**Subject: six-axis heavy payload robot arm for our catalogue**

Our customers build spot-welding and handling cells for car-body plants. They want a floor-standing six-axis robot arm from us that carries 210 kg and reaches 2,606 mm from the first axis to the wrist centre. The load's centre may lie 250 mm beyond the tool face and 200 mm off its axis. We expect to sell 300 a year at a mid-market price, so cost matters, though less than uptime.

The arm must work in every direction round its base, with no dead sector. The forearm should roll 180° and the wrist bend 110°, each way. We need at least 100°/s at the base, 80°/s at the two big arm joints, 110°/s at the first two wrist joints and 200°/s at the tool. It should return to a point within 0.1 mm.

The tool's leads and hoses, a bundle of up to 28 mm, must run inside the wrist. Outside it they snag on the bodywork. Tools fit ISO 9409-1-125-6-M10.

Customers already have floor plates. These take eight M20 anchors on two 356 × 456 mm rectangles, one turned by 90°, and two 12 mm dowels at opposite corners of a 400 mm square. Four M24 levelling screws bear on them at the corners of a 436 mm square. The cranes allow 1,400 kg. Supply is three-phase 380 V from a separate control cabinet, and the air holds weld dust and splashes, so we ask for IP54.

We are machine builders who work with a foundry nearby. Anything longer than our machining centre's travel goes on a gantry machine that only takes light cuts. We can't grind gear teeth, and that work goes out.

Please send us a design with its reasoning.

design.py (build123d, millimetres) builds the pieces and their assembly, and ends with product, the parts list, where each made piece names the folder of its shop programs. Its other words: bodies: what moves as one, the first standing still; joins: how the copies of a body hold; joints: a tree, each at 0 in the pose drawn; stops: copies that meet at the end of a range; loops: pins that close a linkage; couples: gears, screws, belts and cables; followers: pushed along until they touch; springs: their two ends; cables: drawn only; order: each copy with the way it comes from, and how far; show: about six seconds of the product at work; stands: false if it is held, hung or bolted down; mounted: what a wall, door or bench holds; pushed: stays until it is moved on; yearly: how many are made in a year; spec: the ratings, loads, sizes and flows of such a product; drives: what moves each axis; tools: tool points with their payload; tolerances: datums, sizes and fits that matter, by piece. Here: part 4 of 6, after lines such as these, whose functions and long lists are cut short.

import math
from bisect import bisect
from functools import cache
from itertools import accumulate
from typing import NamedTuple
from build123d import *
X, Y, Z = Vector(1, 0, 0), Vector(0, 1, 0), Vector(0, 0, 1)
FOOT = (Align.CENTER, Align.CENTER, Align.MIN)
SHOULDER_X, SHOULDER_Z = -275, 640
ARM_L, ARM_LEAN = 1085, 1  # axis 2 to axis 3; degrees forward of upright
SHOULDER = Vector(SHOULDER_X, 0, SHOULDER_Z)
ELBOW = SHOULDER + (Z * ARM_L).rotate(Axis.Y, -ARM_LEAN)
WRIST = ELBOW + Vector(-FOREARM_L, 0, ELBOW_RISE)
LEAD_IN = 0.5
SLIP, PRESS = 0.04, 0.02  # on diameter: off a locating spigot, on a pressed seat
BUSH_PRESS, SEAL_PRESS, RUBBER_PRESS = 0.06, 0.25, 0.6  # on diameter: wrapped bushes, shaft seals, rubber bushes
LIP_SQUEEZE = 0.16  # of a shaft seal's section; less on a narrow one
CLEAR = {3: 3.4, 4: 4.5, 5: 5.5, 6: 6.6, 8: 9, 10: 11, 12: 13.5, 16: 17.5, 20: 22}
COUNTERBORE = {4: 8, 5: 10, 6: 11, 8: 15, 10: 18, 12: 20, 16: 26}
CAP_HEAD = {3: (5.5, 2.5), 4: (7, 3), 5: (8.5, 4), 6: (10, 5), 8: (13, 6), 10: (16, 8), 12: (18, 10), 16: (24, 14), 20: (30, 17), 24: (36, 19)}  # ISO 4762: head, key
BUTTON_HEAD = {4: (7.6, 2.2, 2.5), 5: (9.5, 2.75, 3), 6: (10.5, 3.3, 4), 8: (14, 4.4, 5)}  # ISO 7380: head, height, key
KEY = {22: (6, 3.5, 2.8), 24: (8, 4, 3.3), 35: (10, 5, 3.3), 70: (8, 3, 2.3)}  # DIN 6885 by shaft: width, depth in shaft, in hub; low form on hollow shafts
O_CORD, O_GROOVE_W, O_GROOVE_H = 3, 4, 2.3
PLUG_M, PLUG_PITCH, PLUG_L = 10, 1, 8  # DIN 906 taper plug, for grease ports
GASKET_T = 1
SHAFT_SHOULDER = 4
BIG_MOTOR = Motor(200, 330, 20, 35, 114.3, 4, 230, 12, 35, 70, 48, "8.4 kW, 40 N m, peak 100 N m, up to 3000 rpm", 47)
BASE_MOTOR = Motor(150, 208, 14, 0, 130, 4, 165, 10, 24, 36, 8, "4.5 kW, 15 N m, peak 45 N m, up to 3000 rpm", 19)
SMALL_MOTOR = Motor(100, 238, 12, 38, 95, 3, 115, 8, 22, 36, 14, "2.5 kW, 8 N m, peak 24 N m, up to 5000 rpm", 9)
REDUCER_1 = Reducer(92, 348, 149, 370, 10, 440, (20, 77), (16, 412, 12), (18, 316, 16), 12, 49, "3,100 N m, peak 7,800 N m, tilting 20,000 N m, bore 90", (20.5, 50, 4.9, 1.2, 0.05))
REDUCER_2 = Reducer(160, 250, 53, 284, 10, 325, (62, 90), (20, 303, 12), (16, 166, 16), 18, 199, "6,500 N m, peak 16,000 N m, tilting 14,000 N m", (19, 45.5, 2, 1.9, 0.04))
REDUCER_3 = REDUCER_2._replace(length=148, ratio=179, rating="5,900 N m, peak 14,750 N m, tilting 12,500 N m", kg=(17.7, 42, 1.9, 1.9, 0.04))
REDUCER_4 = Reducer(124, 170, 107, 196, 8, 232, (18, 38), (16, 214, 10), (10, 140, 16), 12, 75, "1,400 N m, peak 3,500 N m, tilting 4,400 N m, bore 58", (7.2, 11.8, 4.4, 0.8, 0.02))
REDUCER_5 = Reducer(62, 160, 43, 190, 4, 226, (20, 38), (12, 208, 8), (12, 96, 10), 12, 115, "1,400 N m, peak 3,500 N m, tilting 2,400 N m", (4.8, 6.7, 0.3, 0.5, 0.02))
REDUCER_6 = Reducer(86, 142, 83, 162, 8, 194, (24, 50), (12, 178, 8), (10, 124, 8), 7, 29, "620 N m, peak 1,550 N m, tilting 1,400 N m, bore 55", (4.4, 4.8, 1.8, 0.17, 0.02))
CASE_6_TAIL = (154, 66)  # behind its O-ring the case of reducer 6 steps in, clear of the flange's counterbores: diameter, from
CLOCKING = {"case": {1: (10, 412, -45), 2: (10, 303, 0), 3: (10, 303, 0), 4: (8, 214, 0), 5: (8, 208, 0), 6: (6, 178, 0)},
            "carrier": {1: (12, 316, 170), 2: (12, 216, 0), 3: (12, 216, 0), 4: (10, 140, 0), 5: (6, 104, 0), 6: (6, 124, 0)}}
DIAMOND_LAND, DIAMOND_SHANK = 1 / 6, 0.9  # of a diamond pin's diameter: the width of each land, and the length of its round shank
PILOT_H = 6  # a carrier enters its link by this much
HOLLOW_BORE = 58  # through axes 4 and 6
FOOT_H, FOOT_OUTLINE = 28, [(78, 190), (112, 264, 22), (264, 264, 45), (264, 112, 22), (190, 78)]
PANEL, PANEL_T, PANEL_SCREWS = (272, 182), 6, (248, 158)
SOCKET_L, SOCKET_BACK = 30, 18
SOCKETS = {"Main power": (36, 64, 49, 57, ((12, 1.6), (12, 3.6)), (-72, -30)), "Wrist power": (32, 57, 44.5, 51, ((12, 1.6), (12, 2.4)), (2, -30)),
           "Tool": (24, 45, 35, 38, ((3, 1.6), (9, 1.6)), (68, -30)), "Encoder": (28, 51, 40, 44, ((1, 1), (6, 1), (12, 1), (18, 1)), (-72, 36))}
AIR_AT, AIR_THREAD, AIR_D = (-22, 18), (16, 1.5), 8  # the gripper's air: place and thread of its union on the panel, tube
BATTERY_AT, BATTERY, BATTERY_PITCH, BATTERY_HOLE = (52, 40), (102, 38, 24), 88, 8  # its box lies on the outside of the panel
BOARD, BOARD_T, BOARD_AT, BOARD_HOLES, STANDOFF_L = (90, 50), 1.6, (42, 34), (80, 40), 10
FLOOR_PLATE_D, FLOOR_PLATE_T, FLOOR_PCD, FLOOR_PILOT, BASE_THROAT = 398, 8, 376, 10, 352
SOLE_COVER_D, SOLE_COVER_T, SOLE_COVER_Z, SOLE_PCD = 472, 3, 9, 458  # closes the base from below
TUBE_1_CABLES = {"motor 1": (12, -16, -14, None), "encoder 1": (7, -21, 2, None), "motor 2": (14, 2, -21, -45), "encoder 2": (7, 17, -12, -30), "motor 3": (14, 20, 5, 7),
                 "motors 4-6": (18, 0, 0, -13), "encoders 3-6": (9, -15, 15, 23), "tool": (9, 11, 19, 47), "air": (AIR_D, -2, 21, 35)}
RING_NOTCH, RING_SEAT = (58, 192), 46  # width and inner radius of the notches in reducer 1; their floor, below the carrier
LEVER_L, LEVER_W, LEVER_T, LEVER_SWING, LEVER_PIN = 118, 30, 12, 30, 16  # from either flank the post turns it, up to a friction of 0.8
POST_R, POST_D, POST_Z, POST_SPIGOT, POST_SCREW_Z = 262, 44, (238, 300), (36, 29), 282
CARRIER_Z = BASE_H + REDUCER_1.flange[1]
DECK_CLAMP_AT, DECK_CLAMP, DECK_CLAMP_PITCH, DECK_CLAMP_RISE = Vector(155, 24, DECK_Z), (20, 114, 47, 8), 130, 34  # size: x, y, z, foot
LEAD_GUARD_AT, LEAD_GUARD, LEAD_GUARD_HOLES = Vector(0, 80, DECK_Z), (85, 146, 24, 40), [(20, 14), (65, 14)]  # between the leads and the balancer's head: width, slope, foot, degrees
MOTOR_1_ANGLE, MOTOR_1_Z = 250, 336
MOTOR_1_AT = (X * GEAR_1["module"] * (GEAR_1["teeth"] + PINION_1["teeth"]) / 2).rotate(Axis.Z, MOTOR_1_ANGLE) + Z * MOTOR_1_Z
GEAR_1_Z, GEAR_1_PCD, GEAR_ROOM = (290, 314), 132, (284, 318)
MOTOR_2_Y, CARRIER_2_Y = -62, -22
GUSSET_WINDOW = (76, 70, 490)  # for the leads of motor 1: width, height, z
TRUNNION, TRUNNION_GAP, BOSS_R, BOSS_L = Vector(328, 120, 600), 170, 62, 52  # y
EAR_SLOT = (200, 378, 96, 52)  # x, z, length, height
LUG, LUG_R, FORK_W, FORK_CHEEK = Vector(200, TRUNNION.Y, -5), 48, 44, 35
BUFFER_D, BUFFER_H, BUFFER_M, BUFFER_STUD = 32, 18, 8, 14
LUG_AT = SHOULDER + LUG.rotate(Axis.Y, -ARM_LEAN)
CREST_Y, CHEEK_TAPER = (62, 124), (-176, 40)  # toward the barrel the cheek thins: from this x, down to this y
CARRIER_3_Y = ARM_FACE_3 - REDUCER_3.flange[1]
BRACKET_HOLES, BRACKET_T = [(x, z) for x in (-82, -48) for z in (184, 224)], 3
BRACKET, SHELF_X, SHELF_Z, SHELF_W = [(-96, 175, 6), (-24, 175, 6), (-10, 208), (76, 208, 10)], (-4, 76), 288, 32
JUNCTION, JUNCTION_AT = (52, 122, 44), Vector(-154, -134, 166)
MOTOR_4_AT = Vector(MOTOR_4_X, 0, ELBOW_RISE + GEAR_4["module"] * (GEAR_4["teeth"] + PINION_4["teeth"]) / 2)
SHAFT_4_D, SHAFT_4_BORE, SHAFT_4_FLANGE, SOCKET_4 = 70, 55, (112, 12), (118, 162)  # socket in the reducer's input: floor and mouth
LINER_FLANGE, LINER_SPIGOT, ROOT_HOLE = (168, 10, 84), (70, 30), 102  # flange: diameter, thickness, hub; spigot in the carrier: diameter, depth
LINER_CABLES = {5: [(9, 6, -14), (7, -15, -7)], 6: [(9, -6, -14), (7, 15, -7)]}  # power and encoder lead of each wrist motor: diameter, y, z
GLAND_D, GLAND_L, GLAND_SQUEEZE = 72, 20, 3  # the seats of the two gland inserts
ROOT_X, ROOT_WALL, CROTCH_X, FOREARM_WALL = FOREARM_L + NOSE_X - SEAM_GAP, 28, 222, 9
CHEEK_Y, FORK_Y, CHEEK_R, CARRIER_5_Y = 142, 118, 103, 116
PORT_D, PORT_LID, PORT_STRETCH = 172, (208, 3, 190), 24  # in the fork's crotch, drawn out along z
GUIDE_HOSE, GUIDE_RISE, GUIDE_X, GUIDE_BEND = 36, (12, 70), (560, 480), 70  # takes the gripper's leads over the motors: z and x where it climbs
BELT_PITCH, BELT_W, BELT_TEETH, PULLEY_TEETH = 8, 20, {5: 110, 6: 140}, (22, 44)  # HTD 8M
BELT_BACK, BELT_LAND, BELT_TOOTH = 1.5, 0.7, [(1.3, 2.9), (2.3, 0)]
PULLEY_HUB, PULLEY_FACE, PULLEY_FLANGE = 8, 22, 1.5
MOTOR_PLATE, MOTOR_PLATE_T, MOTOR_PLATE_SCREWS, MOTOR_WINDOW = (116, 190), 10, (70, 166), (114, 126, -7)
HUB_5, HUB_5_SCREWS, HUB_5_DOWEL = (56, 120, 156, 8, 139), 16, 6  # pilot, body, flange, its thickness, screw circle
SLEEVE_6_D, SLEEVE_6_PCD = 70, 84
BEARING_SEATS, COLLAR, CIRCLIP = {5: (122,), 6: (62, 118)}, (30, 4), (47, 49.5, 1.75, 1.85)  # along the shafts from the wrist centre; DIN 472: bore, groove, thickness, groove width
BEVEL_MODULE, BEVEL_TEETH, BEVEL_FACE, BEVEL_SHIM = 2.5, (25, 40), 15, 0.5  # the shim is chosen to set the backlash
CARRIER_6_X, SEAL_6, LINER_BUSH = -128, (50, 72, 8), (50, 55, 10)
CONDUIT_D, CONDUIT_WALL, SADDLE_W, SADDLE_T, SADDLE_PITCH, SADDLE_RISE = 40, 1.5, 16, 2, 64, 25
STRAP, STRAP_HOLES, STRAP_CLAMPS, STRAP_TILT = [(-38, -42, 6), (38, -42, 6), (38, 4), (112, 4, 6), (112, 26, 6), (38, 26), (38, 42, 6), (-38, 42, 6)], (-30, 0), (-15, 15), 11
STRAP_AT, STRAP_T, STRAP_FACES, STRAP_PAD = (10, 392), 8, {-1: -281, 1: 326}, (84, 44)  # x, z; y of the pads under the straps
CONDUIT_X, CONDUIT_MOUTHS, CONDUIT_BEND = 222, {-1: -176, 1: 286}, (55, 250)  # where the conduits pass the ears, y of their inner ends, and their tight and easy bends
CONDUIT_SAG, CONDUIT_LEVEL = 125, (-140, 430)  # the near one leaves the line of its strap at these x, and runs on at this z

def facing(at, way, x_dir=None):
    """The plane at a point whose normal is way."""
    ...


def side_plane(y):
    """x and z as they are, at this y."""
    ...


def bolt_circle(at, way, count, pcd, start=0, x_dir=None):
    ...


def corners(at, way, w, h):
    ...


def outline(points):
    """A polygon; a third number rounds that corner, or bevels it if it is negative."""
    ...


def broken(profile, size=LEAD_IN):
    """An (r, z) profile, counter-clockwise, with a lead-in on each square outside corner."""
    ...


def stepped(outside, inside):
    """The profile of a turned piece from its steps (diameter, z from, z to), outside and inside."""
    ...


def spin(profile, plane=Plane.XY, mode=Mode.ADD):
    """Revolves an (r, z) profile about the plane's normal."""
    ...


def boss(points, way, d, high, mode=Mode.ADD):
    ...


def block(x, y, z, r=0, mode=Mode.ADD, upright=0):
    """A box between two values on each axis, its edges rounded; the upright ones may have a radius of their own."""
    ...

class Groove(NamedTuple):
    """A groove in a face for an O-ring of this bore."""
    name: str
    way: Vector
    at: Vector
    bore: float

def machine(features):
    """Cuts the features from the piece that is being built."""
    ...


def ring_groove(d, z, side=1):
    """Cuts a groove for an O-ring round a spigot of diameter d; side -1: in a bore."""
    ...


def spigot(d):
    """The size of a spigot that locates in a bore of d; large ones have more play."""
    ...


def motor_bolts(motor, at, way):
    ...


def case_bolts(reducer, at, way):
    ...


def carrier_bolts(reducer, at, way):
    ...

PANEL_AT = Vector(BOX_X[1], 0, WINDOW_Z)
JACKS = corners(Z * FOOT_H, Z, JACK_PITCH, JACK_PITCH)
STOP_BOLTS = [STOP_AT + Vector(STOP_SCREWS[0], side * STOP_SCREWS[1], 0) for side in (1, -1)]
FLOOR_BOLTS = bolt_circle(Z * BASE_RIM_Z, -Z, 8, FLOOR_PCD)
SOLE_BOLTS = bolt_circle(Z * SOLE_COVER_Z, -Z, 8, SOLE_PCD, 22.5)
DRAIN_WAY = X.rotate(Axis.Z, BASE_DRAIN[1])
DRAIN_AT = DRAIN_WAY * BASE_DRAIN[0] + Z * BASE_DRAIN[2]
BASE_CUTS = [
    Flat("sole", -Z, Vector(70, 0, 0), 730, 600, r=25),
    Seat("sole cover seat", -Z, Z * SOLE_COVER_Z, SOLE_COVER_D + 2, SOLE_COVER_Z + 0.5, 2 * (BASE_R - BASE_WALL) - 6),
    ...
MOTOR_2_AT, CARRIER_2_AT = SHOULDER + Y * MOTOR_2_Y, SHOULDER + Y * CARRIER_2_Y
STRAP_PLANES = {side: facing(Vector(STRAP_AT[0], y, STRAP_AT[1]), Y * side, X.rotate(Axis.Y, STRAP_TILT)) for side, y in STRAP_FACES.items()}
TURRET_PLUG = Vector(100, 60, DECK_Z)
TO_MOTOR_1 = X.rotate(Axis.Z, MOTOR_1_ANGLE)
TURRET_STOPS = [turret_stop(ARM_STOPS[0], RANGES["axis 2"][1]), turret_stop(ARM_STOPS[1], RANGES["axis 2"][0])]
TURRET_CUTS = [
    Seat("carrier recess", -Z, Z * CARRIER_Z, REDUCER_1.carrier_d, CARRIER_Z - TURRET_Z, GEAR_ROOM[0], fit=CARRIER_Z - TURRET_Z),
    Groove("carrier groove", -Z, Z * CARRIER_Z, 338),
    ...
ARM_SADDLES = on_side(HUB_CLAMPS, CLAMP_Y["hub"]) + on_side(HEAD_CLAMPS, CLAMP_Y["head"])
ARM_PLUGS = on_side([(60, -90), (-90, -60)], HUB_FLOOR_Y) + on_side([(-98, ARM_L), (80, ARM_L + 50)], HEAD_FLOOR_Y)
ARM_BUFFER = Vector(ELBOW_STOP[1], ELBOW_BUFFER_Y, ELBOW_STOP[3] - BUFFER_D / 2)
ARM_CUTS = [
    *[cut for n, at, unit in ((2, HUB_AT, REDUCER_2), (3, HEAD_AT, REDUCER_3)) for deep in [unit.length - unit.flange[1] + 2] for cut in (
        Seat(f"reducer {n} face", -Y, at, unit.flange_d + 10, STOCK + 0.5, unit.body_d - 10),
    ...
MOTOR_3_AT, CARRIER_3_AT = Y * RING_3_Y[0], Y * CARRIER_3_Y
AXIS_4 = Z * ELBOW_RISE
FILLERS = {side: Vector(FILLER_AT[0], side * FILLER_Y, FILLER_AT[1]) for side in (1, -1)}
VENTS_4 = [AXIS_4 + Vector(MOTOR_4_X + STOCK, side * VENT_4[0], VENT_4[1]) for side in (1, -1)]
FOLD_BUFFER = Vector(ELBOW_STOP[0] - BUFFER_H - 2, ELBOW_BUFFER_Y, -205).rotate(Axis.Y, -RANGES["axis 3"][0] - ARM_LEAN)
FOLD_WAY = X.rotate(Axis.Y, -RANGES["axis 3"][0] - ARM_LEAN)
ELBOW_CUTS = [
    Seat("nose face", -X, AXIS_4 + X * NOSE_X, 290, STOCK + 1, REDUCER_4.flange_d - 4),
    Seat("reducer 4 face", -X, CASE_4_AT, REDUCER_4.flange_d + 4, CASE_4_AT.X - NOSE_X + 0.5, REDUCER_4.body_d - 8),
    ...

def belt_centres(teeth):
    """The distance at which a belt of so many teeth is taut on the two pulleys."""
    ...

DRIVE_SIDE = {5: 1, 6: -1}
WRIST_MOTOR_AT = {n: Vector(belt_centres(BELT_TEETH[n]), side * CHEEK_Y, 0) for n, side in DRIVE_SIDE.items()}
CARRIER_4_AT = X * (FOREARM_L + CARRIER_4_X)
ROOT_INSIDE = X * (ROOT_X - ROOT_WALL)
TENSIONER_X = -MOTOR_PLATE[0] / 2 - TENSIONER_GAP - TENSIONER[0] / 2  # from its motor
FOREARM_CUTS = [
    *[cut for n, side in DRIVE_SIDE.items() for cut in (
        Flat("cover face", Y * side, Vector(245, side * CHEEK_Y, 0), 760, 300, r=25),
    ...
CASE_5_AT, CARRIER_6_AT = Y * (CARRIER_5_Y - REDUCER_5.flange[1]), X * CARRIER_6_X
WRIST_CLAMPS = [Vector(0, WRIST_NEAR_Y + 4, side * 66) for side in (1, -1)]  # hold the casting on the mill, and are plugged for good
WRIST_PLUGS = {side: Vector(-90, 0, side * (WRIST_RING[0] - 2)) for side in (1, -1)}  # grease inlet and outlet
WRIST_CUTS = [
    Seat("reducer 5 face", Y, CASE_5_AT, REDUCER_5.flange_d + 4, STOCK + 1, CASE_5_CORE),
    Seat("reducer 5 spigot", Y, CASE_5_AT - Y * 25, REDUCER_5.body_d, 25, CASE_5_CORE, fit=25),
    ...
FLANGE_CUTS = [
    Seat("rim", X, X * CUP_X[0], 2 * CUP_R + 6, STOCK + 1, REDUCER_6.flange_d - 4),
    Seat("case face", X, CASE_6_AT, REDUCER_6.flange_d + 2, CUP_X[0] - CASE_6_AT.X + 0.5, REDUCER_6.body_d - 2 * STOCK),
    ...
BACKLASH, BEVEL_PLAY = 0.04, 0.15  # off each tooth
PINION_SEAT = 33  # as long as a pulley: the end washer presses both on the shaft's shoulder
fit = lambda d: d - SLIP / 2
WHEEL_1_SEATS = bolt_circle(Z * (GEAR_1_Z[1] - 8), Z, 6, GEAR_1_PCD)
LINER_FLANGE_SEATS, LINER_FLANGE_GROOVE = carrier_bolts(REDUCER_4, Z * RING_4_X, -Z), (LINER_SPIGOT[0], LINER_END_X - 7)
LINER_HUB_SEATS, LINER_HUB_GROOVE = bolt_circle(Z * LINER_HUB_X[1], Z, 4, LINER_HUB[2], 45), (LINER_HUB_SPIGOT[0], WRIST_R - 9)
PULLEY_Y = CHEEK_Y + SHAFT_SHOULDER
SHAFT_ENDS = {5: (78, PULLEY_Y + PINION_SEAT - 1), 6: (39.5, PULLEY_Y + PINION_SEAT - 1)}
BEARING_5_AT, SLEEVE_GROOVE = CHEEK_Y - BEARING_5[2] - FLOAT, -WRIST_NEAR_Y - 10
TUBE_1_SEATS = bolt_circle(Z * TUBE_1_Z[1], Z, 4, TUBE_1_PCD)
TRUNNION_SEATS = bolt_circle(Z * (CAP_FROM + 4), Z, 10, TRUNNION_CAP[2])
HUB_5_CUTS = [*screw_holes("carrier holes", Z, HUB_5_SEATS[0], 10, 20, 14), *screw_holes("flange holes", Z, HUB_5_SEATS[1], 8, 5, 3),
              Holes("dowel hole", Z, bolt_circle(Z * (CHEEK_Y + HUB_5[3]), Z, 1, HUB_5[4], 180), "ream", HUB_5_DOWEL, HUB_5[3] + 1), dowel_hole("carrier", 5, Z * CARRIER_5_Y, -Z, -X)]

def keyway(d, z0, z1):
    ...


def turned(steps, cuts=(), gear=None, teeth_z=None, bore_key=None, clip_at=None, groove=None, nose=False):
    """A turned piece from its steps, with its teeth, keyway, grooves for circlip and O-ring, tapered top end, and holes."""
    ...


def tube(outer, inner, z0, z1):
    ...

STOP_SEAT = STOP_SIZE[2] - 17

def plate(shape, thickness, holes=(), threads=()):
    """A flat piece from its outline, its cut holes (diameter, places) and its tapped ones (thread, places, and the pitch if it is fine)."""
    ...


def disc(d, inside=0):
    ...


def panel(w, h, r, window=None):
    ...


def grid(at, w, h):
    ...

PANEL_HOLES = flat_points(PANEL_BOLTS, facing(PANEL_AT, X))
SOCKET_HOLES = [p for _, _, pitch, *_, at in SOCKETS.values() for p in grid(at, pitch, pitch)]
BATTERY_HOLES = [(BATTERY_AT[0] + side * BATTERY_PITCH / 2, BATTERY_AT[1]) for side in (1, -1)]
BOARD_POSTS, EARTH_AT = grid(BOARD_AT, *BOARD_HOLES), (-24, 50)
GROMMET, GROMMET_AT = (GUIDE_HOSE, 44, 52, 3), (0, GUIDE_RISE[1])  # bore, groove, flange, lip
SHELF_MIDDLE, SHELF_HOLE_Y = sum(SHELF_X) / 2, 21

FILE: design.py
def make_lead_guard():
    """Its foot lies on z = 0, and from there it rises over the leads toward -y."""
    (wide, long, foot, tilt), t = LEAD_GUARD, BRACKET_T
    up = (-X).rotate(Axis.Z, -tilt)
    tip, edge = up * long, up * long + up.cross(Z) * t
    with BuildPart() as guard:
        extrude(Plane.YZ * outline([(0, 0, 2 * t), (foot, 0), (foot, t), (t * math.tan(math.radians(tilt / 2)), t, t), (edge.X, edge.Y), (tip.X, tip.Y)]), wide, dir=X)
        boss([Vector(*p) for p in LEAD_GUARD_HOLES], Z, CLEAR[6], t, Mode.SUBTRACT)
    return guard.part


def make_battery_board():
    return plate(panel(*BOARD, 3), BOARD_T, [(3.2, grid((0, 0), *BOARD_HOLES))])


# ======================================================================== bought: servo motors
def motor_housing(m):
    end, corner = m.cap_l - m.length, m.pcd / math.sqrt(8)
    with BuildPart() as housing:
        with BuildSketch():
            RectangleRounded(m.side, m.side, m.side / 10)
            with PolarLocations(m.pcd / 2, 4, 45):
                Circle(CLEAR[m.screw] / 2, mode=Mode.SUBTRACT)
        extrude(amount=-m.flange_t)
        with BuildSketch(Plane.XY.offset(-m.flange_t)):
            Rectangle(m.side - 2, m.side - 2)
            if m is BIG_MOTOR:
                chamfer(vertices(), 52)
            else:
                r = CAP_HEAD[m.screw][0] / 2 + 2.5
                with Locations(*grid((0, 0), *[2 * (corner - r + 20)] * 2)):
                    RectangleRounded(40, 40, r, mode=Mode.SUBTRACT)
        extrude(amount=end + m.flange_t)
        boss([Vector()], Z, spigot(m.spigot_d), m.spigot_h)
        if m is BIG_MOTOR:
            chamfer(housing.faces().sort_by(Axis.Z)[0].edges(), 8)
            with BuildSketch(Plane.XY.offset(end)):  # the brake's cover
                Rectangle(150, 150)
                chamfer(vertices(), 52)
            extrude(amount=-12, taper=10)
            spin([(0, -m.length), (56, -m.length, 8), (60, end), (0, end)])
            for at in bolt_circle(Z * end, Z, 4, 164, 45):  # heads of the tie screws
                spin([(7, 0), (11, 0), (11, 5), (7, 5)], facing(at, Z), Mode.SUBTRACT)
            block((m.side / 2 - 10, m.side / 2 + 16), (-56, 56), (end + 1, end + 90), 5)
            boss([Vector(m.side / 2, 0, BIG_SOCKET_Z)], X, CONDUIT_D + 4, m.socket_h)
        else:
            if m.cap_l:
                with BuildSketch(Plane.XY.offset(end)):
                    Rectangle(m.side - 8, m.side - 8)
                    chamfer(vertices(), 22)
                extrude(amount=-m.cap_l)
            else:  # the seam of its end cover, and two of the cover's screws
                with BuildSketch(Plane.XY.offset(end + 58)):
                    Rectangle(m.side, m.side)
                    Rectangle(m.side - 5, m.side - 5, mode=Mode.SUBTRACT)
                extrude(amount=2, mode=Mode.SUBTRACT)
                boss([Vector(r - corner, side * (corner + 7), end + 42) for side in (1, -1)], -X, 14, 2)
            for at, d in motor_sockets(m):
                boss([at], -X, d, m.socket_h + 6)
        shaft = m.shaft_d / 2 + 3.05
        spin([(0, 10), (0, -0.97 * m.length), (0.24 * m.side, -0.97 * m.length), (0.24 * m.side, -0.8 * m.length), (0.4 * m.side, -0.8 * m.length),
              (0.4 * m.side, -m.flange_t), (shaft, -m.flange_t), (shaft, 10)], mode=Mode.SUBTRACT)
    return housing.part


BIG_SOCKET_Z = STRAP_FACES[-1] - STRAP_T - SADDLE_RISE - MOTOR_2_Y


def motor_sockets(m):
    """Mouths and sizes of the power socket and the encoder socket."""
    x = m.side / 2 + m.socket_h
    if m is BASE_MOTOR:
        return [(Vector(x, y, MOTOR_1_Z - GUSSET_WINDOW[2]), d) for y, d in ((-14, 28), (18, 18))]
    return [(Vector(x, 0, -70), 24), (Vector(x, 0, 20 - m.length), 16)]


def motor_stator(m):
    return tube(0.8 * m.side, 0.5 * m.side, -0.56 * m.length, -m.flange_t - 8)


def motor_brake(m):
    return tube(0.8 * m.side, m.shaft_d + 7, -0.78 * m.length, -0.62 * m.length)


def motor_encoder(m):
    return tube(0.48 * m.side, m.shaft_d + 6.1, -0.94 * m.length, -0.85 * m.length)


def motor_rotor(m):
    shaft, core, width, height = m.shaft_d / 2 + 3, m.side / 4 - 0.8, KEY[m.shaft_d][0], KEY[m.shaft_d][2] - 0.3
    with BuildPart() as rotor:
        spin([(0, -0.92 * m.length), (shaft, -0.92 * m.length), (shaft, -0.55 * m.length), (core, -0.55 * m.length), (core, -m.flange_t - 10), (shaft, -m.flange_t - 10),
              (shaft, SHAFT_SHOULDER), (fit(m.shaft_d) / 2, SHAFT_SHOULDER), (fit(m.shaft_d) / 2, m.shaft_l), (0, m.shaft_l)])
        with BuildSketch(Plane.YZ):
            with Locations((0, m.shaft_l / 2 + 2)):
                SlotOverall(m.shaft_l - 10, width - 0.02, rotation=90)
        extrude(amount=m.shaft_d / 2 + height)
        boss([Z * m.shaft_l], -Z, 8, 19, Mode.SUBTRACT)
    return rotor.part


# ======================================================================== bought: cycloidal reducers; their teeth are not drawn
REDUCERS = {1: REDUCER_1, 2: REDUCER_2, 3: REDUCER_3, 4: REDUCER_4, 5: REDUCER_5, 6: REDUCER_6}
OUTPUT_SEAL = (5, 7)  # radial and axial section
THROUGH_CARRIER = {1: 17, 6: 14}  # these carriers have counterbored holes, the others threads
END_COVER = {2: 4, 3: 4, 5: 4, 6: 4}  # where the case turns, it closes the far end
INPUT_SOCKET = {2: (-30, 30, 60), 3: (-30, 30, 60)}  # loose input gears: mouth, floor, and seat of the draw screw
SOCKET_5 = (10, CARRIER_5_Y - SHAFT_ENDS[5][0] + 1, 50)  # mouth, floor and shoulder; this input is held in the unit
# The O-rings that come with the units, by the part that holds them: bore, and height of the middle.
UNIT_RINGS = {n: {"case": (u.body_d - 5, u.flange[1] + 8)} if n > 1 else {} for n, u in REDUCERS.items()}
UNIT_RINGS[4]["input"] = (SHAFT_4_D - 1, SOCKET_4[0] + 7)
UNIT_RINGS[5]["carrier"] = (66, O_GROOVE_H - O_CORD / 2)
UNIT_RINGS[6]["carrier"] = (REDUCER_6.carrier_d - 5, PILOT_H / 2)


def carrier_end(n):
    return REDUCERS[n].length - END_COVER.get(n, 0) - 2


def bearing_places(unit):
    return unit.body_from + OUTPUT_SEAL[1] + 1, unit.length - unit.bearing - 20


def carrier_holes(n):
    holes = carrier_bolts(REDUCERS[n], Vector(), Z)
    return bolt_circle(Vector(), Z, *REDUCER_1.carrier_bolts[:2])[2:-1] if n == 1 else holes


def reducer_case(n):
    u = REDUCERS[n]
    r, (z0, z1), m = u.carrier_d / 2, u.flange, u.case_bolts[2]
    with BuildPart() as case:
        tail = [(spigot(u.body_d), z1, CASE_6_TAIL[1]), (*CASE_6_TAIL, u.length)] if n == 6 else [(spigot(u.body_d), z1, u.length)]
        spin(stepped([(spigot(u.body_d), u.body_from, z0), (u.flange_d, z0, z1), *tail], [(u.carrier_d + 1, u.body_from, u.length)]))
        d, pcd, angle = CLOCKING["case"][n]
        boss(bolt_circle(Z * z1, Z, 1, pcd, -angle), -Z, d, z1 - z0 if n == 1 else d + 1, Mode.SUBTRACT)
        boss([Z * u.body_from], Z, 2 * (r + OUTPUT_SEAL[0]), OUTPUT_SEAL[1], Mode.SUBTRACT)
        boss([Z * z for z in bearing_places(u)], Z, u.carrier_d + u.bearing, u.bearing, Mode.SUBTRACT)
        boss(case_bolts(u, Z * z0, Z), Z, m if n == 6 else CLEAR[m], z1 - z0, Mode.SUBTRACT)
        if UNIT_RINGS[n]:
            ring_groove(u.body_d, UNIT_RINGS[n]["case"][1])
        if n in END_COVER:
            cover = u.length - END_COVER[n]
            boss([Z * cover], Z, u.carrier_d + 4, END_COVER[n])
            if n == 6:
                boss([Z * cover], -Z, u.bore - 3, 12)
                boss([Vector()], Z, LINER_BUSH[1], u.length, Mode.SUBTRACT)
            boss([p + Z * cover for p in carrier_holes(n)], Z, COUNTERBORE[8], END_COVER[n], Mode.SUBTRACT)  # for grease, and to reach screws
        if n == 1:
            with BuildSketch(Plane.XY.offset(z0)):
                with PolarLocations(RING_NOTCH[1] + 30, u.case_bolts[0], 180 / u.case_bolts[0]):
                    RectangleRounded(60, RING_NOTCH[0], 14)
            extrude(amount=RING_SEAT - z0, mode=Mode.SUBTRACT)
    return case.part


def reducer_carrier(n):
    u = REDUCERS[n]
    end, m, mouth, back = carrier_end(n), u.carrier_bolts[2], SOCKET_5[0] - 0.2, SOCKET_5[2] + 0.2
    inside = {4: [(LINER_SPIGOT[0], 0, LINER_SPIGOT[1]), (u.bore, LINER_SPIGOT[1], end)],
              5: [(HUB_5[0], 0, 6), (36, 6, mouth), (u.bore, mouth, back), (36, back, end)]}.get(n, [(u.bore, 0, end)])
    with BuildPart() as carrier:
        spin(stepped([(spigot(u.carrier_d), 0, end)], inside))
        d, pcd, angle = CLOCKING["carrier"][n]
        boss(bolt_circle(Vector(), Z, 1, pcd, angle), Z, d, d + 1, Mode.SUBTRACT)
        for z in bearing_places(u):
            add(tube(u.carrier_d + 2, u.carrier_d - u.bearing - 0.06, z - 0.03, z + u.bearing + 0.03), mode=Mode.SUBTRACT)
        if n in THROUGH_CARRIER:
            boss(carrier_holes(n), Z, CLEAR[m], end, Mode.SUBTRACT)
            boss([p + Z * end for p in carrier_holes(n)], -Z, COUNTERBORE[m] - 1, THROUGH_CARRIER[n], Mode.SUBTRACT)
        else:
            boss(carrier_holes(n), Z, m, 2 * m + 2, Mode.SUBTRACT)
        if n == 5:
            machine([Groove("face groove", -Z, Vector(), UNIT_RINGS[n]["carrier"][0])])
        if n == 6:
            ring_groove(u.carrier_d, UNIT_RINGS[n]["carrier"][1])
    return carrier.part


CROWN_SOCKET = (44, 70)  # along axis 6, from the wrist centre


def reducer_input(n):
    u = REDUCERS[n]
    d, crown, end = u.bore - 3, CROWN_SOCKET[0] + CARRIER_6_X, carrier_end(n) + 1
    if n in INPUT_SOCKET:
        (mouth, floor, seat), bore = INPUT_SOCKET[n], BIG_MOTOR.shaft_d
        steps, key = ([(d, mouth, end)], [(bore, mouth, floor), (CLEAR[8], floor, seat), (COUNTERBORE[8], seat, end)]), (bore, mouth, floor - 1)
    else:
        steps, key = {1: (([(d, -2, 70)], [(100, -2, 70)]), None),
                      4: (([(d, LINER_SPIGOT[1] + 1, SOCKET_4[1])], [(HOLLOW_BORE, LINER_SPIGOT[1] + 1, SOCKET_4[0]), (SHAFT_4_D, *SOCKET_4)]), (SHAFT_4_D, SOCKET_4[0] + 12, SOCKET_4[1])),
                      5: (([(d, *SOCKET_5[::2]), (30, SOCKET_5[2], end)], [(SMALL_MOTOR.shaft_d, *SOCKET_5[:2]), (0, SOCKET_5[1], end)]),
                          (SMALL_MOTOR.shaft_d, SOCKET_5[0], SOCKET_5[1] - 1)),
                      6: (([(70 + 2 * PRESS, crown, -10), (d, -10, end - 12)], [(HOLLOW_BORE, crown, end - 12)]), None)}[n]
    with BuildPart() as shaft:
        spin(stepped(*steps))
        if key:
            keyway(*key)
        if n == 1:
            boss(bolt_circle(Z * -2, Z, 6, GEAR_1_PCD), Z, 6, 18, Mode.SUBTRACT)
        if n == 4:
            ring_groove(SHAFT_4_D, UNIT_RINGS[n]["input"][1], -1)
        if n == 6:  # it comes with its key
            block((33, 37), (-3.99, 3.99), (crown + 3, crown + 23))
    return shaft.part


def reducer_bearing(n):
    u = REDUCERS[n]
    return tube(u.carrier_d + u.bearing, u.carrier_d - u.bearing, 0, u.bearing)


def lip_seal(d, outer, width):
    """Rotary shaft seal; its open side, toward the grease, is +z."""
    r, h = d / 2, (outer + SEAL_PRESS - d) / 2
    with BuildPart() as seal:
        spin([(r + a * h, b * width) for a, b in ((0.25, 0), (1, 0), (1, 1), (0.75, 1), (0.72, 0.28), (0.42, 0.28), (0.42, 0.92), (0.25, 0.95), (-LIP_SQUEEZE * min(1.15 * width / h, 1), 0.72), (0.22, 0.28))])
    return seal.part


# ======================================================================== bought: belt drives and bevel gears
def pulley(teeth, flanged):
    """Only the small pulley has flanges: the slack belt is hooked over it, and slides onto the large one from the side."""
    r, (half_tip, deep), half_root = teeth * BELT_PITCH / math.tau - BELT_LAND, BELT_TOOTH[0], BELT_TOOTH[1][0]
    low, top = (PULLEY_HUB + PULLEY_FLANGE, PINION_SEAT - PULLEY_FLANGE) if flanged else (PULLEY_HUB, PINION_SEAT)
    rim = [(2 * r + 8, PULLEY_HUB, low), (2 * r, low, top), (2 * r + 8, top, PINION_SEAT)] if flanged else [(2 * r, low, top)]
    with BuildPart() as wheel:
        spin(stepped([(40, 0, PULLEY_HUB), *rim], [(22, 0, PINION_SEAT)]))
        with BuildSketch(Plane.XY.offset(low)):
            with PolarLocations(r, teeth):
                Polygon((-deep - 0.3, -half_tip - 0.2), (0.2, -half_root - 0.35), (0.2, half_root + 0.35), (-deep - 0.3, half_tip + 0.2), align=None)
        extrude(amount=top - low, mode=Mode.SUBTRACT)
        keyway(22, 0, PINION_SEAT)
    return wheel.part


def belt(teeth):
    """The large pulley is at the origin, the small one on -x."""
    small, big = [n * BELT_PITCH / math.tau for n in PULLEY_TEETH]
    c = belt_centres(teeth)
    wrap = math.pi / 2 + math.asin((big - small) / c)
    run = c * math.sin(wrap)

    def point(s, h):  # s along the pitch line from the far side of the large pulley, h outside it
        s, side = (s, 1) if s <= teeth * BELT_PITCH / 2 else (teeth * BELT_PITCH - s, -1)
        turn = min(s / big, wrap) + max(s - big * wrap - run, 0) / small
        along = min(max(s - big * wrap, 0), run) / run
        r = big + (small - big) * along + h
        return r * math.cos(turn) - c * along, side * r * math.sin(turn)

    tooth = [(-u, h) for u, h in BELT_TOOTH[::-1]] + BELT_TOOTH
    ends = [big * wrap, big * wrap + run, teeth * BELT_PITCH - big * wrap - run, teeth * BELT_PITCH - big * wrap]
    a, b, d, e = [point(s, BELT_BACK) for s in ends]
    with BuildPart() as loop:
        with BuildSketch():
            with BuildLine():
                ThreePointArc(e, (big + BELT_BACK, 0), a)
                Line(a, b)
                ThreePointArc(b, (-c - small - BELT_BACK, 0), d)
                Line(d, e)
            make_face()
            Polygon(*[point(k * BELT_PITCH + u, -BELT_LAND - h) for k in range(teeth) for u, h in tooth], align=None, mode=Mode.SUBTRACT)
        extrude(amount=BELT_W / 2, both=True)
    return loop.part


def bevel_gear(teeth, mate, tooth_on_x):
    """Straight bevel gear: the cone's apex is the origin."""
    m, cone = BEVEL_MODULE, math.atan2(teeth, mate)
    heel, out = Vector(m * teeth / 2, 0, m * mate / 2), Vector(math.cos(cone), 0, -math.sin(cone))
    toe = 1 - BEVEL_FACE / heel.length
    rim = [tuple((heel + out * h) * k)[::2] for h, k in ((-1.4 * m, toe), (m, toe), (m, 1), (-1.6 * m, 1))]
    face = BEARING_SEATS[6][0] - COLLAR[1] - BEVEL_SHIM if teeth < mate else CROWN_SOCKET[1]
    hub = [(20, rim[-1][1] + 2), (20, face), (11, face), (11, SHAFT_ENDS[6][0] - 1), (rim[0][0], SHAFT_ENDS[6][0] - 1)] if teeth < mate else \
        [(44, rim[-1][1] + 3), (44, face), (35, face), (35, CROWN_SOCKET[0]), (HOLLOW_BORE / 2, CROWN_SOCKET[0]), (HOLLOW_BORE / 2, rim[0][1])]
    pitch = heel.X / math.cos(cone)
    base = pitch * math.cos(math.radians(20))
    involute = lambda r: math.tan(a := math.acos(min(base / r, 1))) - a
    half = lambda r: (math.pi * m / 4 + BEVEL_PLAY) / pitch - involute(pitch) + involute(r)
    flank = [(r * math.sin(half(r)), r * math.cos(half(r)) - pitch) for r in (pitch + h * m for h in (-1.25, -0.6, 0, 0.6, 1.3))]
    ring = [heel + Y * t + out * h for t, h in flank + [(-t, h) for t, h in flank[::-1]]]
    gap = Solid.make_loft([Wire.make_polygon([p * k for p in ring]) for k in (toe - 0.06, 1.06)], ruled=True)
    with BuildPart() as gear:
        spin(rim + hub)
        add([Rot(0, 0, 360 * (k + tooth_on_x / 2) / teeth) * gap for k in range(teeth)], mode=Mode.SUBTRACT)
        keyway(22, 30, face) if teeth < mate else keyway(70, CROWN_SOCKET[0] + 1, face)
    return gear.part


# ======================================================================== bought: small parts
@cache
def screw(standard, m, length):
    """The head bears on z = 0 and the shank points down."""
    with BuildPart() as bolt:
        shank = [(0, -length), (m / 2 - 0.5, -length), (m / 2, 0.5 - length), (m / 2, 0)]
        if standard == "ISO4026":  # its top face is z = 0
            high, key = 0, m / 2
            spin([*shank, (0, 0)])
        elif standard == "ISO7380":
            d, high, key = BUTTON_HEAD[m]
            spin([*shank, (d / 2, 0), (d / 2, 0.15 * high), (0.42 * d, 0.55 * high), (0.29 * d, high), (0, high)])
        else:
            (d, key), high = CAP_HEAD[m], m
            spin([*shank, (d / 2, 0), (d / 2, 0.9 * m), (d / 2 - 0.1 * m, m), (0, m)])
        with BuildSketch(Plane.XY.offset(high)):
            RegularPolygon(key / 2, 6, major_radius=False)
        extrude(amount=-0.55 * (high or m), mode=Mode.SUBTRACT)
    return bolt.part


def dowel(d, diamond=False):
    """ISO 2338, two diameters long. A diamond pin has a p6 shank, which ends below the joint face; its head is a slip fit, and bears only on two lands, at +y and -y."""
    shank, head = ((d + PRESS) / 2, (d - SLIP) / 2) if diamond else (d / 2, d / 2)
    step, land, waist, lead = DIAMOND_SHANK * d, DIAMOND_LAND * d / 2, 0.4 * d, d / 10
    with BuildPart() as pin:
        spin([(0, 0), (shank, 0, -lead), *[(shank, step), (head, step)] * diamond, (head, 2 * d, -lead), (0, 2 * d)])
        if diamond:
            tip = math.sqrt(head ** 2 - land ** 2) / (1 - land / waist)
            with BuildSketch(Plane.XY.offset(step)):
                Circle(d)
                Polygon((0, tip), (-waist, 0), (0, -tip), (waist, 0), align=None, mode=Mode.SUBTRACT)
            extrude(amount=2 * d - step, mode=Mode.SUBTRACT)
    return pin.part


def hexagon_socket(top, key, deep):
    with BuildSketch(Plane.XY.offset(top), mode=Mode.PRIVATE) as socket:
        RegularPolygon(key / 2, 6, major_radius=False)
    extrude(socket.sketch, deep, dir=-Z, mode=Mode.SUBTRACT)


def make_pivot_screw():  # after ISO 7379
    with BuildPart() as bolt:
        spin(stepped([(12, -16, 0), (LEVER_PIN - 0.05, 0, LEVER_T + 1), (24, LEVER_T + 1, LEVER_T + 12)], []))
        hexagon_socket(LEVER_T + 12, 8, 6)
    return bolt.part


def make_grease_plug():
    with BuildPart() as plug:
        spin(stepped([(PLUG_M, -PLUG_L, 0)], []))
        hexagon_socket(0, 5, 4)
    return plug.part


def make_buffer():
    with BuildPart() as buffer:
        spin([(0, -BUFFER_STUD), (BUFFER_M / 2, -BUFFER_STUD), (BUFFER_M / 2, 0), (BUFFER_D / 2, 0), (BUFFER_D / 2, BUFFER_H, 3), (0, BUFFER_H)])
    return buffer.part


def bearing_ring(size, outer):
    """The balls are drawn as a ridge on the inner ring."""
    d, big, width = size
    play = 0.05 * outer
    land, track, a, b = d + 0.35 * (big - d) + 2 * play, d + 0.7 * (big - d) + 2 * play, 0.3 * width - play, 0.7 * width + play
    race = [(land / 2, 0), (land / 2, a), (track / 2, a), (track / 2, b), (land / 2, b), (land / 2, width)]
    r, lead = (big / 2, -LEAD_IN) if outer else (d / 2, LEAD_IN)
    with BuildPart() as ring:
        spin([*race, (r + lead, width), (r, width - LEAD_IN), (r, LEAD_IN), (r + lead, 0)][:: -1 if outer else 1])
    return ring.part


def o_ring(bore):
    with BuildPart() as ring:
        Torus((bore + O_CORD) / 2, O_CORD / 2)
    return ring.part


def parallel_key(d, middle, length):
    """Drawn where it lies in its shaft."""
    width, sunk, proud = KEY[d]
    with BuildPart() as key:
        with BuildSketch(Plane.YZ.offset(d / 2 - sunk)):
            with Locations((0, middle)):
                SlotOverall(length - 0.04, width - 0.02, rotation=90)
        extrude(amount=sunk + proud - 0.3)
    return key.part


def make_circlip():
    with BuildPart() as clip:
        add(tube(CIRCLIP[1], CIRCLIP[0] - 6, 0, CIRCLIP[2]))
        block((0, 40), (-4, 4), (-1, 3), 0, Mode.SUBTRACT)
    return clip.part


def stud(m, length):
    with BuildPart() as piece:
        spin(broken([(0, 0), (m / 2, 0), (m / 2, length), (0, length)], 1.5))
    return piece.part


def hexagon_nut(m, flats, high):
    with BuildPart() as nut:
        with BuildSketch():
            RegularPolygon(flats / 2, 6, major_radius=False)
            Circle(m / 2, mode=Mode.SUBTRACT)
        extrude(amount=high)
    return nut.part


def socket_flange(name, thickness, bore=()):
    _, side, pitch, *_ = SOCKETS[name]
    return plate(panel(side, side, 4), thickness, [(CLEAR[4], grid((0, 0), pitch, pitch)), *[(d, [(0, 0)]) for d in bore]])


def socket(name):
    *_, shell, rings, _ = SOCKETS[name]
    r, first = shell / 2, 0 if rings[0][0] == 1 else 1
    step = (r - 7.5) / (first + len(rings) - 1)
    with BuildPart() as body:
        add(socket_flange(name, 4))
        spin([(0, -SOCKET_BACK), (r - 3, -SOCKET_BACK), (r - 3, 1), (r, 1), (r, SOCKET_L - 2), (r - 1.5, SOCKET_L), (r - 3, SOCKET_L), (r - 3, 14), (0, 14)])
        for k, (count, pin) in enumerate(rings):
            boss(bolt_circle(Z * 14, Z, count, 2 * step * (first + k)), Z, pin, 10)
        block((-1.5, 1.5), (r - 4.5, r - 2), (14, SOCKET_L - 2))  # the key
    return body.part


def socket_gasket(name):
    return socket_flange(name, GASKET_T, [SOCKETS[name][3] - 6])


def make_air_union():
    with BuildPart() as union:
        add(hexagon_nut(AIR_D, 22, 6))
        spin(stepped([(13, -PANEL_T - 12, -PANEL_T - 2), (AIR_THREAD[0], -PANEL_T - 2, 0), (15, 0, 20)], [(AIR_D, -PANEL_T - 12, 20)]))
    return union.part


def make_standoff():
    with BuildPart() as post:
        with BuildSketch():
            RegularPolygon(2.75, 6, major_radius=False)
        extrude(amount=STANDOFF_L)
        boss([Vector()], -Z, 3, PANEL_T)
        boss([Z * STANDOFF_L], -Z, 3, 7, Mode.SUBTRACT)
    return post.part


def make_battery_pack():
    """A sealed box with a screwed lid; its lead leaves through its floor."""
    long, wide, high = BATTERY
    with BuildPart() as pack:
        add(plate(panel(long, wide, 5), 4, [(CLEAR[5], [(side * BATTERY_PITCH / 2, 0) for side in (1, -1)])]))
        block((-36, 36), (1 - wide / 2, wide / 2 - 1), (1, high - 4), upright=4)
        block((-37, 37), (-wide / 2, wide / 2), (high - 5, high), 1.5, upright=5)
        boss(corners(Z * high, Z, 64, wide - 10), Z, 5.5, 1.5)
    return pack.part


def make_deck_clamp():
    """Its two jaws have rubber liners."""
    deep, wide, high, foot = DECK_CLAMP
    with BuildPart() as clamp:
        add(plate(panel(deep, DECK_CLAMP_PITCH + 14, 3), foot, [(CLEAR[6], [(0, side * DECK_CLAMP_PITCH / 2) for side in (1, -1)])]))
        Box(deep, wide, high, align=FOOT)
        for d, *_, y in TUBE_1_CABLES.values():
            if y is not None:
                boss([Vector(-deep, y, DECK_CLAMP_RISE)], X, d, 2 * deep, Mode.SUBTRACT)
    return clamp.part

def make_junction_box():
    w, h, deep = JUNCTION
    with BuildPart() as box:
        block((-w / 2, w / 2), (-h / 2, h / 2), (0, deep), 5)
        block((3 - w / 2, w / 2 - 3), (18 - h / 2, h / 2 - 18), (3, deep - 3), 0, Mode.SUBTRACT)
        for side in (1, -1):
            spin([(0, 0), (CLEAR[5] / 2, 0), (CLEAR[5] / 2, 8), (5, 8), (5, deep), (0, deep)], facing(Y * side * (h / 2 - 9), Z), Mode.SUBTRACT)
    return box.part


def make_saddle():
    """It stands on z = 0, round a conduit that runs along y."""
    r = CONDUIT_D / 2
    with BuildPart() as saddle:
        with BuildSketch(side_plane(SADDLE_W / 2)):
            Rectangle(SADDLE_PITCH + 14, SADDLE_T, align=(Align.CENTER, Align.MIN))
            Rectangle(2 * (r + SADDLE_T), SADDLE_RISE, align=(Align.CENTER, Align.MIN))
            with Locations((0, SADDLE_RISE)):
                Circle(r + SADDLE_T)
                Circle(r, mode=Mode.SUBTRACT)
        extrude(amount=SADDLE_W)
        boss([X * side * SADDLE_PITCH / 2 for side in (1, -1)], Z, CLEAR[6], SADDLE_T, Mode.SUBTRACT)
    return saddle.part


def make_grommet():
    bore, groove, flange, lip = GROMMET
    with BuildPart() as grommet:
        spin(stepped([(flange, -lip, 0), (groove, 0, PORT_LID[1]), (flange, PORT_LID[1], PORT_LID[1] + lip)], [(bore, -lip, PORT_LID[1] + lip)]))
    return grommet.part


def make_cable_seal():  # grips the harness where it leaves the connector box
    return plate(disc(GLAND_D + GLAND_SQUEEZE), GLAND_L, [(d, [(x, y)]) for d, x, y, _ in TUBE_1_CABLES.values()])


def make_liner_seal():  # grips the leads of the wrist motors and the end of the guide conduit
    holes = [(d, [(y, z)]) for leads in LINER_CABLES.values() for d, y, z in leads]
    return plate(disc(GLAND_D + GLAND_SQUEEZE), GLAND_L, [(GUIDE_HOSE - RUBBER_PRESS, [(0, GUIDE_RISE[0])]), *holes])


def edge_guard(d, wall):
    """It sits in the mouth of a tube that lies below z = 0."""
    bore = d - 2 * wall
    return turned(([(bore + RUBBER_PRESS, -10, 0), (d, 0, 3)], [(bore - 4, -10, 3)]))


def conduit_corners(side):
    """From the slot in an ear, along its strap; the near one sags before its clamps, levels out after them and rises to motor 2."""
    line = STRAP_PLANES[side].offset(STRAP_T + SADDLE_RISE)
    along = lambda x: line.origin + line.x_dir * (x - line.origin.X) / line.x_dir.X
    mouth, y, (tight, easy) = Vector(CONDUIT_X, CONDUIT_MOUTHS[side], EAR_SLOT[1]), line.origin.Y, CONDUIT_BEND
    corners = [(mouth, 0), (Vector(CONDUIT_X, y if side > 0 else y + SADDLE_RISE, mouth.Z), tight), (along(CONDUIT_SAG), easy / 2)]
    if side > 0:
        return corners + [(along(-30), 0)]
    socket = Vector(SHOULDER_X, y, SHOULDER_Z - BIG_MOTOR.side / 2 - BIG_MOTOR.socket_h)
    return corners + [(along(CONDUIT_LEVEL[0]), 2 * easy), (Vector(SHOULDER_X, y, CONDUIT_LEVEL[1]), tight), (socket, 0)]


def hose(d, points, bend):
    with BuildLine() as line:
        FilletPolyline(*points, radius=bend)
    path = line.wire()
    with BuildPart() as piece:
        sweep(Plane(path @ 0, z_dir=path % 0) * disc(d, d - 2 * CONDUIT_WALL), path)
    return piece.part


def conduit(side):
    points, radii = zip(*conduit_corners(side))
    return hose(CONDUIT_D, points, radii[1:-1])


def make_guide_conduit():
    low, high = GUIDE_RISE
    return hose(GUIDE_HOSE, [Vector(x, 0, z) for x, z in zip((ROOT_INSIDE.X, *GUIDE_X, CROTCH_X - 16), (low, low, high, high))], GUIDE_BEND)


# ======================================================================== where things go
def put(at, way=Z, x_dir=None):
    return facing(at, way, x_dir).location


HERE = Location()
IN_ARM, IN_ELBOW, IN_WRIST = Pos(SHOULDER) * Rot(0, -ARM_LEAN, 0), Pos(ELBOW), Pos(WRIST)
PULL = (LUG_AT - TRUNNION).normalized()
IN_DRUM = put(TRUNNION, PULL, Y.cross(PULL))
ON_PANEL = put(PANEL_AT + X * GASKET_T, X)
ON_BOARD = ON_PANEL * put(Vector(*BOARD_AT, -STANDOFF_L), -Z)
ON_AXIS_4 = IN_ELBOW * put(AXIS_4, X, Z)
ON_AXIS_5 = {n: IN_WRIST * put(Vector(), Y * side, -X) for n, side in DRIVE_SIDE.items()}
ON_AXIS_6 = IN_WRIST * put(Vector(), -X, -Y)
ON_TRUNNIONS = [put(TRUNNION, Y * side) for side in (1, -1)]
ON_EYE = put(LUG_AT, -Y, -PULL)
ON_PIN = IN_ARM * put(Vector(LUG.X, 0, LUG.Z), Y)
ON_PORT = IN_WRIST * put(X * (CROTCH_X - GASKET_T), -X, -Y)
ON_GASKETS = [IN_WRIST * put(Y * side * CHEEK_Y, Y * side) for side in (1, -1)]
ON_COVERS = [at * Pos(0, 0, GASKET_T) for at in ON_GASKETS]
ON_PLATES = {n: IN_WRIST * put(at, Y * DRIVE_SIDE[n]) for n, at in WRIST_MOTOR_AT.items()}
ON_STRAPS = [put(plane.origin + Y * STRAP_T * (side > 0), -Y, plane.x_dir) for side, plane in STRAP_PLANES.items()]
ON_TENSIONERS = [at * Pos(TENSIONER_X, 0, 0) for at in ON_PLATES.values()]
ALONG_FOREARM = IN_WRIST * put(Vector(), X)
ON_BATTERY = ON_PANEL * Pos(*BATTERY_AT, PANEL_T)
MOTOR_AT = {1: put(MOTOR_1_AT, -Z, Y), 2: put(MOTOR_2_AT, Y, -Z), 3: IN_ELBOW * put(MOTOR_3_AT, Y, -Z), 4: IN_ELBOW * put(MOTOR_4_AT, -X, -Z),
            **{n: IN_WRIST * put(at, Y * DRIVE_SIDE[n], -Z) for n, at in WRIST_MOTOR_AT.items()}}
ROTOR_AT = {**MOTOR_AT, 1: put(MOTOR_1_AT, -Z, TO_MOTOR_1), 4: IN_ELBOW * put(MOTOR_4_AT, -X, Z),
            **{n: IN_WRIST * put(at, Y * DRIVE_SIDE[n], -X) for n, at in WRIST_MOTOR_AT.items()}}
MOTORS = {"Base motor": (BASE_MOTOR, [1]), "Big motor": (BIG_MOTOR, [2, 3]), "Small motor": (SMALL_MOTOR, [4, 5, 6])}
CARRIER_AT = {1: put(Z * CARRIER_Z, -Z, TO_MOTOR_1), 2: put(CARRIER_2_AT, Y), 3: IN_ELBOW * put(CARRIER_3_AT, Y), 4: IN_WRIST * put(CARRIER_4_AT, X),
              5: IN_WRIST * put(Y * CARRIER_5_Y, -Y), 6: IN_WRIST * put(CARRIER_6_AT, -X)}
CASE_AT = {**CARRIER_AT, 1: put(Z * CARRIER_Z, -Z), 2: IN_ARM * put(Y * CARRIER_2_Y, Y), 3: IN_ARM * put(Vector(0, CARRIER_3_Y, ARM_L), Y)}
INPUT_AT = {1: CARRIER_AT[1], 2: put(CARRIER_2_AT, Y, -Z), 3: IN_ELBOW * put(CARRIER_3_AT, Y, -Z), 4: IN_WRIST * put(CARRIER_4_AT, X, Z),
            5: IN_WRIST * put(Y * CARRIER_5_Y, -Y, -X), 6: IN_WRIST * put(CARRIER_6_AT, -X, -Y)}
ON_WHEEL_1 = put(Vector(), Z, TO_MOTOR_1)
SHELF_SADDLES = [Vector(SHELF_MIDDLE, y + side * (BRACKET_T - SHELF_HOLE_Y), SHELF_Z) for side, y in zip((-1, 1), CREST_Y)]
SADDLES = {"turret": [put(plane.from_local_coords((u, 0, STRAP_T)), plane.z_dir, plane.y_dir) for plane in STRAP_PLANES.values() for u in STRAP_CLAMPS],
           "lower arm": [IN_ARM * put(at, Y) for at in ARM_SADDLES], "elbow": [IN_ELBOW * put(at) for at in SHELF_SADDLES]}
BUFFERS = {"turret": [put(*stop) for stop in TURRET_STOPS], "lower arm": [IN_ARM * put(ARM_BUFFER, X)], "elbow": [IN_ELBOW * put(FOLD_BUFFER, FOLD_WAY)]}
PLUGS = {"frame": [put(DRAIN_AT, DRAIN_WAY)], "turret": [put(TURRET_PLUG)], "lower arm": [IN_ARM * put(at, Y) for at in ARM_PLUGS],
         "elbow": [IN_ELBOW * put(at, Y * side) for side, at in FILLERS.items()] + [IN_ELBOW * put(at, X) for at in VENTS_4],
         "wrist": [IN_WRIST * put(at, -Y) for at in WRIST_CLAMPS] + [IN_WRIST * put(at - Z * side * 2, Z * side) for side, at in WRIST_PLUGS.items()]}
WASHERS = {"rotor 1": [ROTOR_AT[1]], "rotor 4": [ROTOR_AT[4]], "rotor 5": [ROTOR_AT[5]], "rotor 6": [ROTOR_AT[6]]}
WASHERS = {body: [at * Pos(0, 0, SHAFT_SHOULDER + PINION_SEAT) for at in places] for body, places in WASHERS.items()}
WASHERS |= {f"shaft {n}": [at * Pos(0, 0, PULLEY_Y + PINION_SEAT)] for n, at in ON_AXIS_5.items()}
WASHERS["shaft 6"].append(ON_AXIS_5[6] * put(Z * (SHAFT_ENDS[6][0] - 1), -Z))
O_RINGS = {name: (body, frame * put(cut.at + cut.way * (O_CORD / 2 - O_GROOVE_H), cut.way), cut.bore)
           for body, frame, cuts in (("frame", HERE, BASE_CUTS), ("turret", HERE, TURRET_CUTS), ("elbow", IN_ELBOW, ELBOW_CUTS), ("forearm", IN_WRIST, FOREARM_CUTS))
           for cut in cuts if isinstance(cut, Groove) for name in [cut.name.replace("groove", "O-ring").capitalize()]}
O_RINGS["Sleeve o-ring"] = ("wrist", ON_AXIS_5[6] * Pos(0, 0, SLEEVE_GROOVE), SLEEVE_6_D - 5)
O_RINGS |= {name: (body, ALONG_FOREARM * Pos(0, 0, z), d - 5) for name, body, (d, z) in (("Liner o-ring", "forearm", LINER_FLANGE_GROOVE), ("Hub o-ring", "wrist", LINER_HUB_GROOVE))}
# Each dowel is pressed into its link by half its length. name: body, diameter, places, link
DOWELS = {cut.name.capitalize(): (body, cut.d, [frame * put(p - cut.way * cut.depth, cut.way, Vector(p.X, p.Y) if cut.name.endswith(" 1 dowel") else None) for p in cut.points], link)
          for body, link, frame, cuts in (("frame", "Base", HERE, BASE_CUTS), ("turret", "Turret", HERE, TURRET_CUTS), ("lower arm", "Lower arm", IN_ARM, ARM_CUTS),
                                          ("elbow", "Elbow housing", IN_ELBOW, ELBOW_CUTS), ("forearm", "Forearm", IN_WRIST, FOREARM_CUTS), ("forearm", "Hub 5", ON_AXIS_5[5], HUB_5_CUTS),
                                          ("wrist", "Wrist body", IN_WRIST, WRIST_CUTS), ("flange", "Tool flange", IN_WRIST, FLANGE_CUTS))
          for cut in cuts if cut.name.endswith(" dowel") and cut.name != "tool dowel"}
DIAMOND_PINS = [name for name in DOWELS if name != "Stop dowel"]  # beside a spigot, which alone centres, a pin only clocks: it is relieved toward the spigot


def seated(frame, points, way=Z, lift=0):
    return [frame * put(Vector(*p) + way * lift, way) for p in points]


def saddle_screws(body):
    return [at * Pos(side * SADDLE_PITCH / 2, 0, SADDLE_T) for at in SADDLES[body] for side in (1, -1)]


def plate_fixings(lift):
    return [at for frame in ON_PLATES.values() for at in seated(frame, grid((0, 0), *MOTOR_PLATE_SCREWS), Z, MOTOR_PLATE_T + lift)]


def case_screws(n, z=None):
    return seated(CASE_AT[n], case_bolts(REDUCERS[n], Z * (z or REDUCERS[n].flange[0]), Z), -Z)


def motor_screws(n, motor):
    return seated(MOTOR_AT[n], motor_bolts(motor, Z * -motor.flange_t, Z), -Z)


# name: body, standard, thread, length, places. Cap screws are of class 12.9; all go in with a thread locker, which also seals the through threads.
CAP, BUTTON, SET = "ISO4762", "ISO7380", "ISO4026"
SCREWS = {
    "Levelling screw": ("frame", CAP, 24, 30, seated(HERE, JACKS, Z, 30 - FOOT_H)),
    "Ring screw": ("frame", CAP, 12, 50, case_screws(1, RING_SEAT)),
    "Floor screw": ("frame", CAP, 8, 20, seated(HERE, FLOOR_BOLTS, -Z, GASKET_T + FLOOR_PLATE_T)),
    "Sole screw": ("frame", BUTTON, 5, 12, seated(HERE, SOLE_BOLTS, -Z, GASKET_T + SOLE_COVER_T)),
    "Tube screw": ("frame", CAP, 6, 16, seated(HERE, TUBE_1_SEATS)),
    "Stop screw": ("frame", CAP, 16, 55, seated(HERE, STOP_BOLTS, Z, STOP_SEAT)),
    "Panel screw": ("frame", CAP, 6, 16, seated(ON_PANEL, PANEL_HOLES, Z, PANEL_T)),
    "Socket screw": ("frame", CAP, 4, 10, seated(ON_PANEL, SOCKET_HOLES, Z, PANEL_T + GASKET_T + 4)),
    "Earth screw": ("frame", CAP, 6, 12, seated(ON_PANEL, [EARTH_AT], Z, PANEL_T)),
    "Board screw": ("frame", CAP, 3, 6, seated(ON_BOARD, grid((0, 0), *BOARD_HOLES), Z, BOARD_T)),
    "Battery screw": ("frame", CAP, 5, 10, seated(ON_PANEL, BATTERY_HOLES, Z, PANEL_T + 4)),
    "Centre gear screw": ("centre gear", CAP, 6, 35, seated(ON_WHEEL_1, WHEEL_1_SEATS)),
    "Carrier 1 screw": ("turret", CAP, 16, 100, seated(CARRIER_AT[1], carrier_holes(1), Z, carrier_end(1) - THROUGH_CARRIER[1])),
    "Motor 1 screw": ("turret", CAP, 10, 30, motor_screws(1, BASE_MOTOR)),
    "Post screw": ("turret", CAP, 16, 70, seated(HERE, [Vector(-POST_R, 0, POST_SCREW_Z)], -Z)),
    "Carrier 2 screw": ("turret", CAP, 16, 50, seated(HERE, carrier_bolts(REDUCER_2, MOTOR_2_AT + Y * 17, -Y), -Y)),
    "Motor 2 screw": ("turret", CAP, 12, 40, motor_screws(2, BIG_MOTOR)),
    "Trunnion screw": ("turret", CAP, 6, 16, [at for frame in ON_TRUNNIONS for at in seated(frame, TRUNNION_SEATS)]),
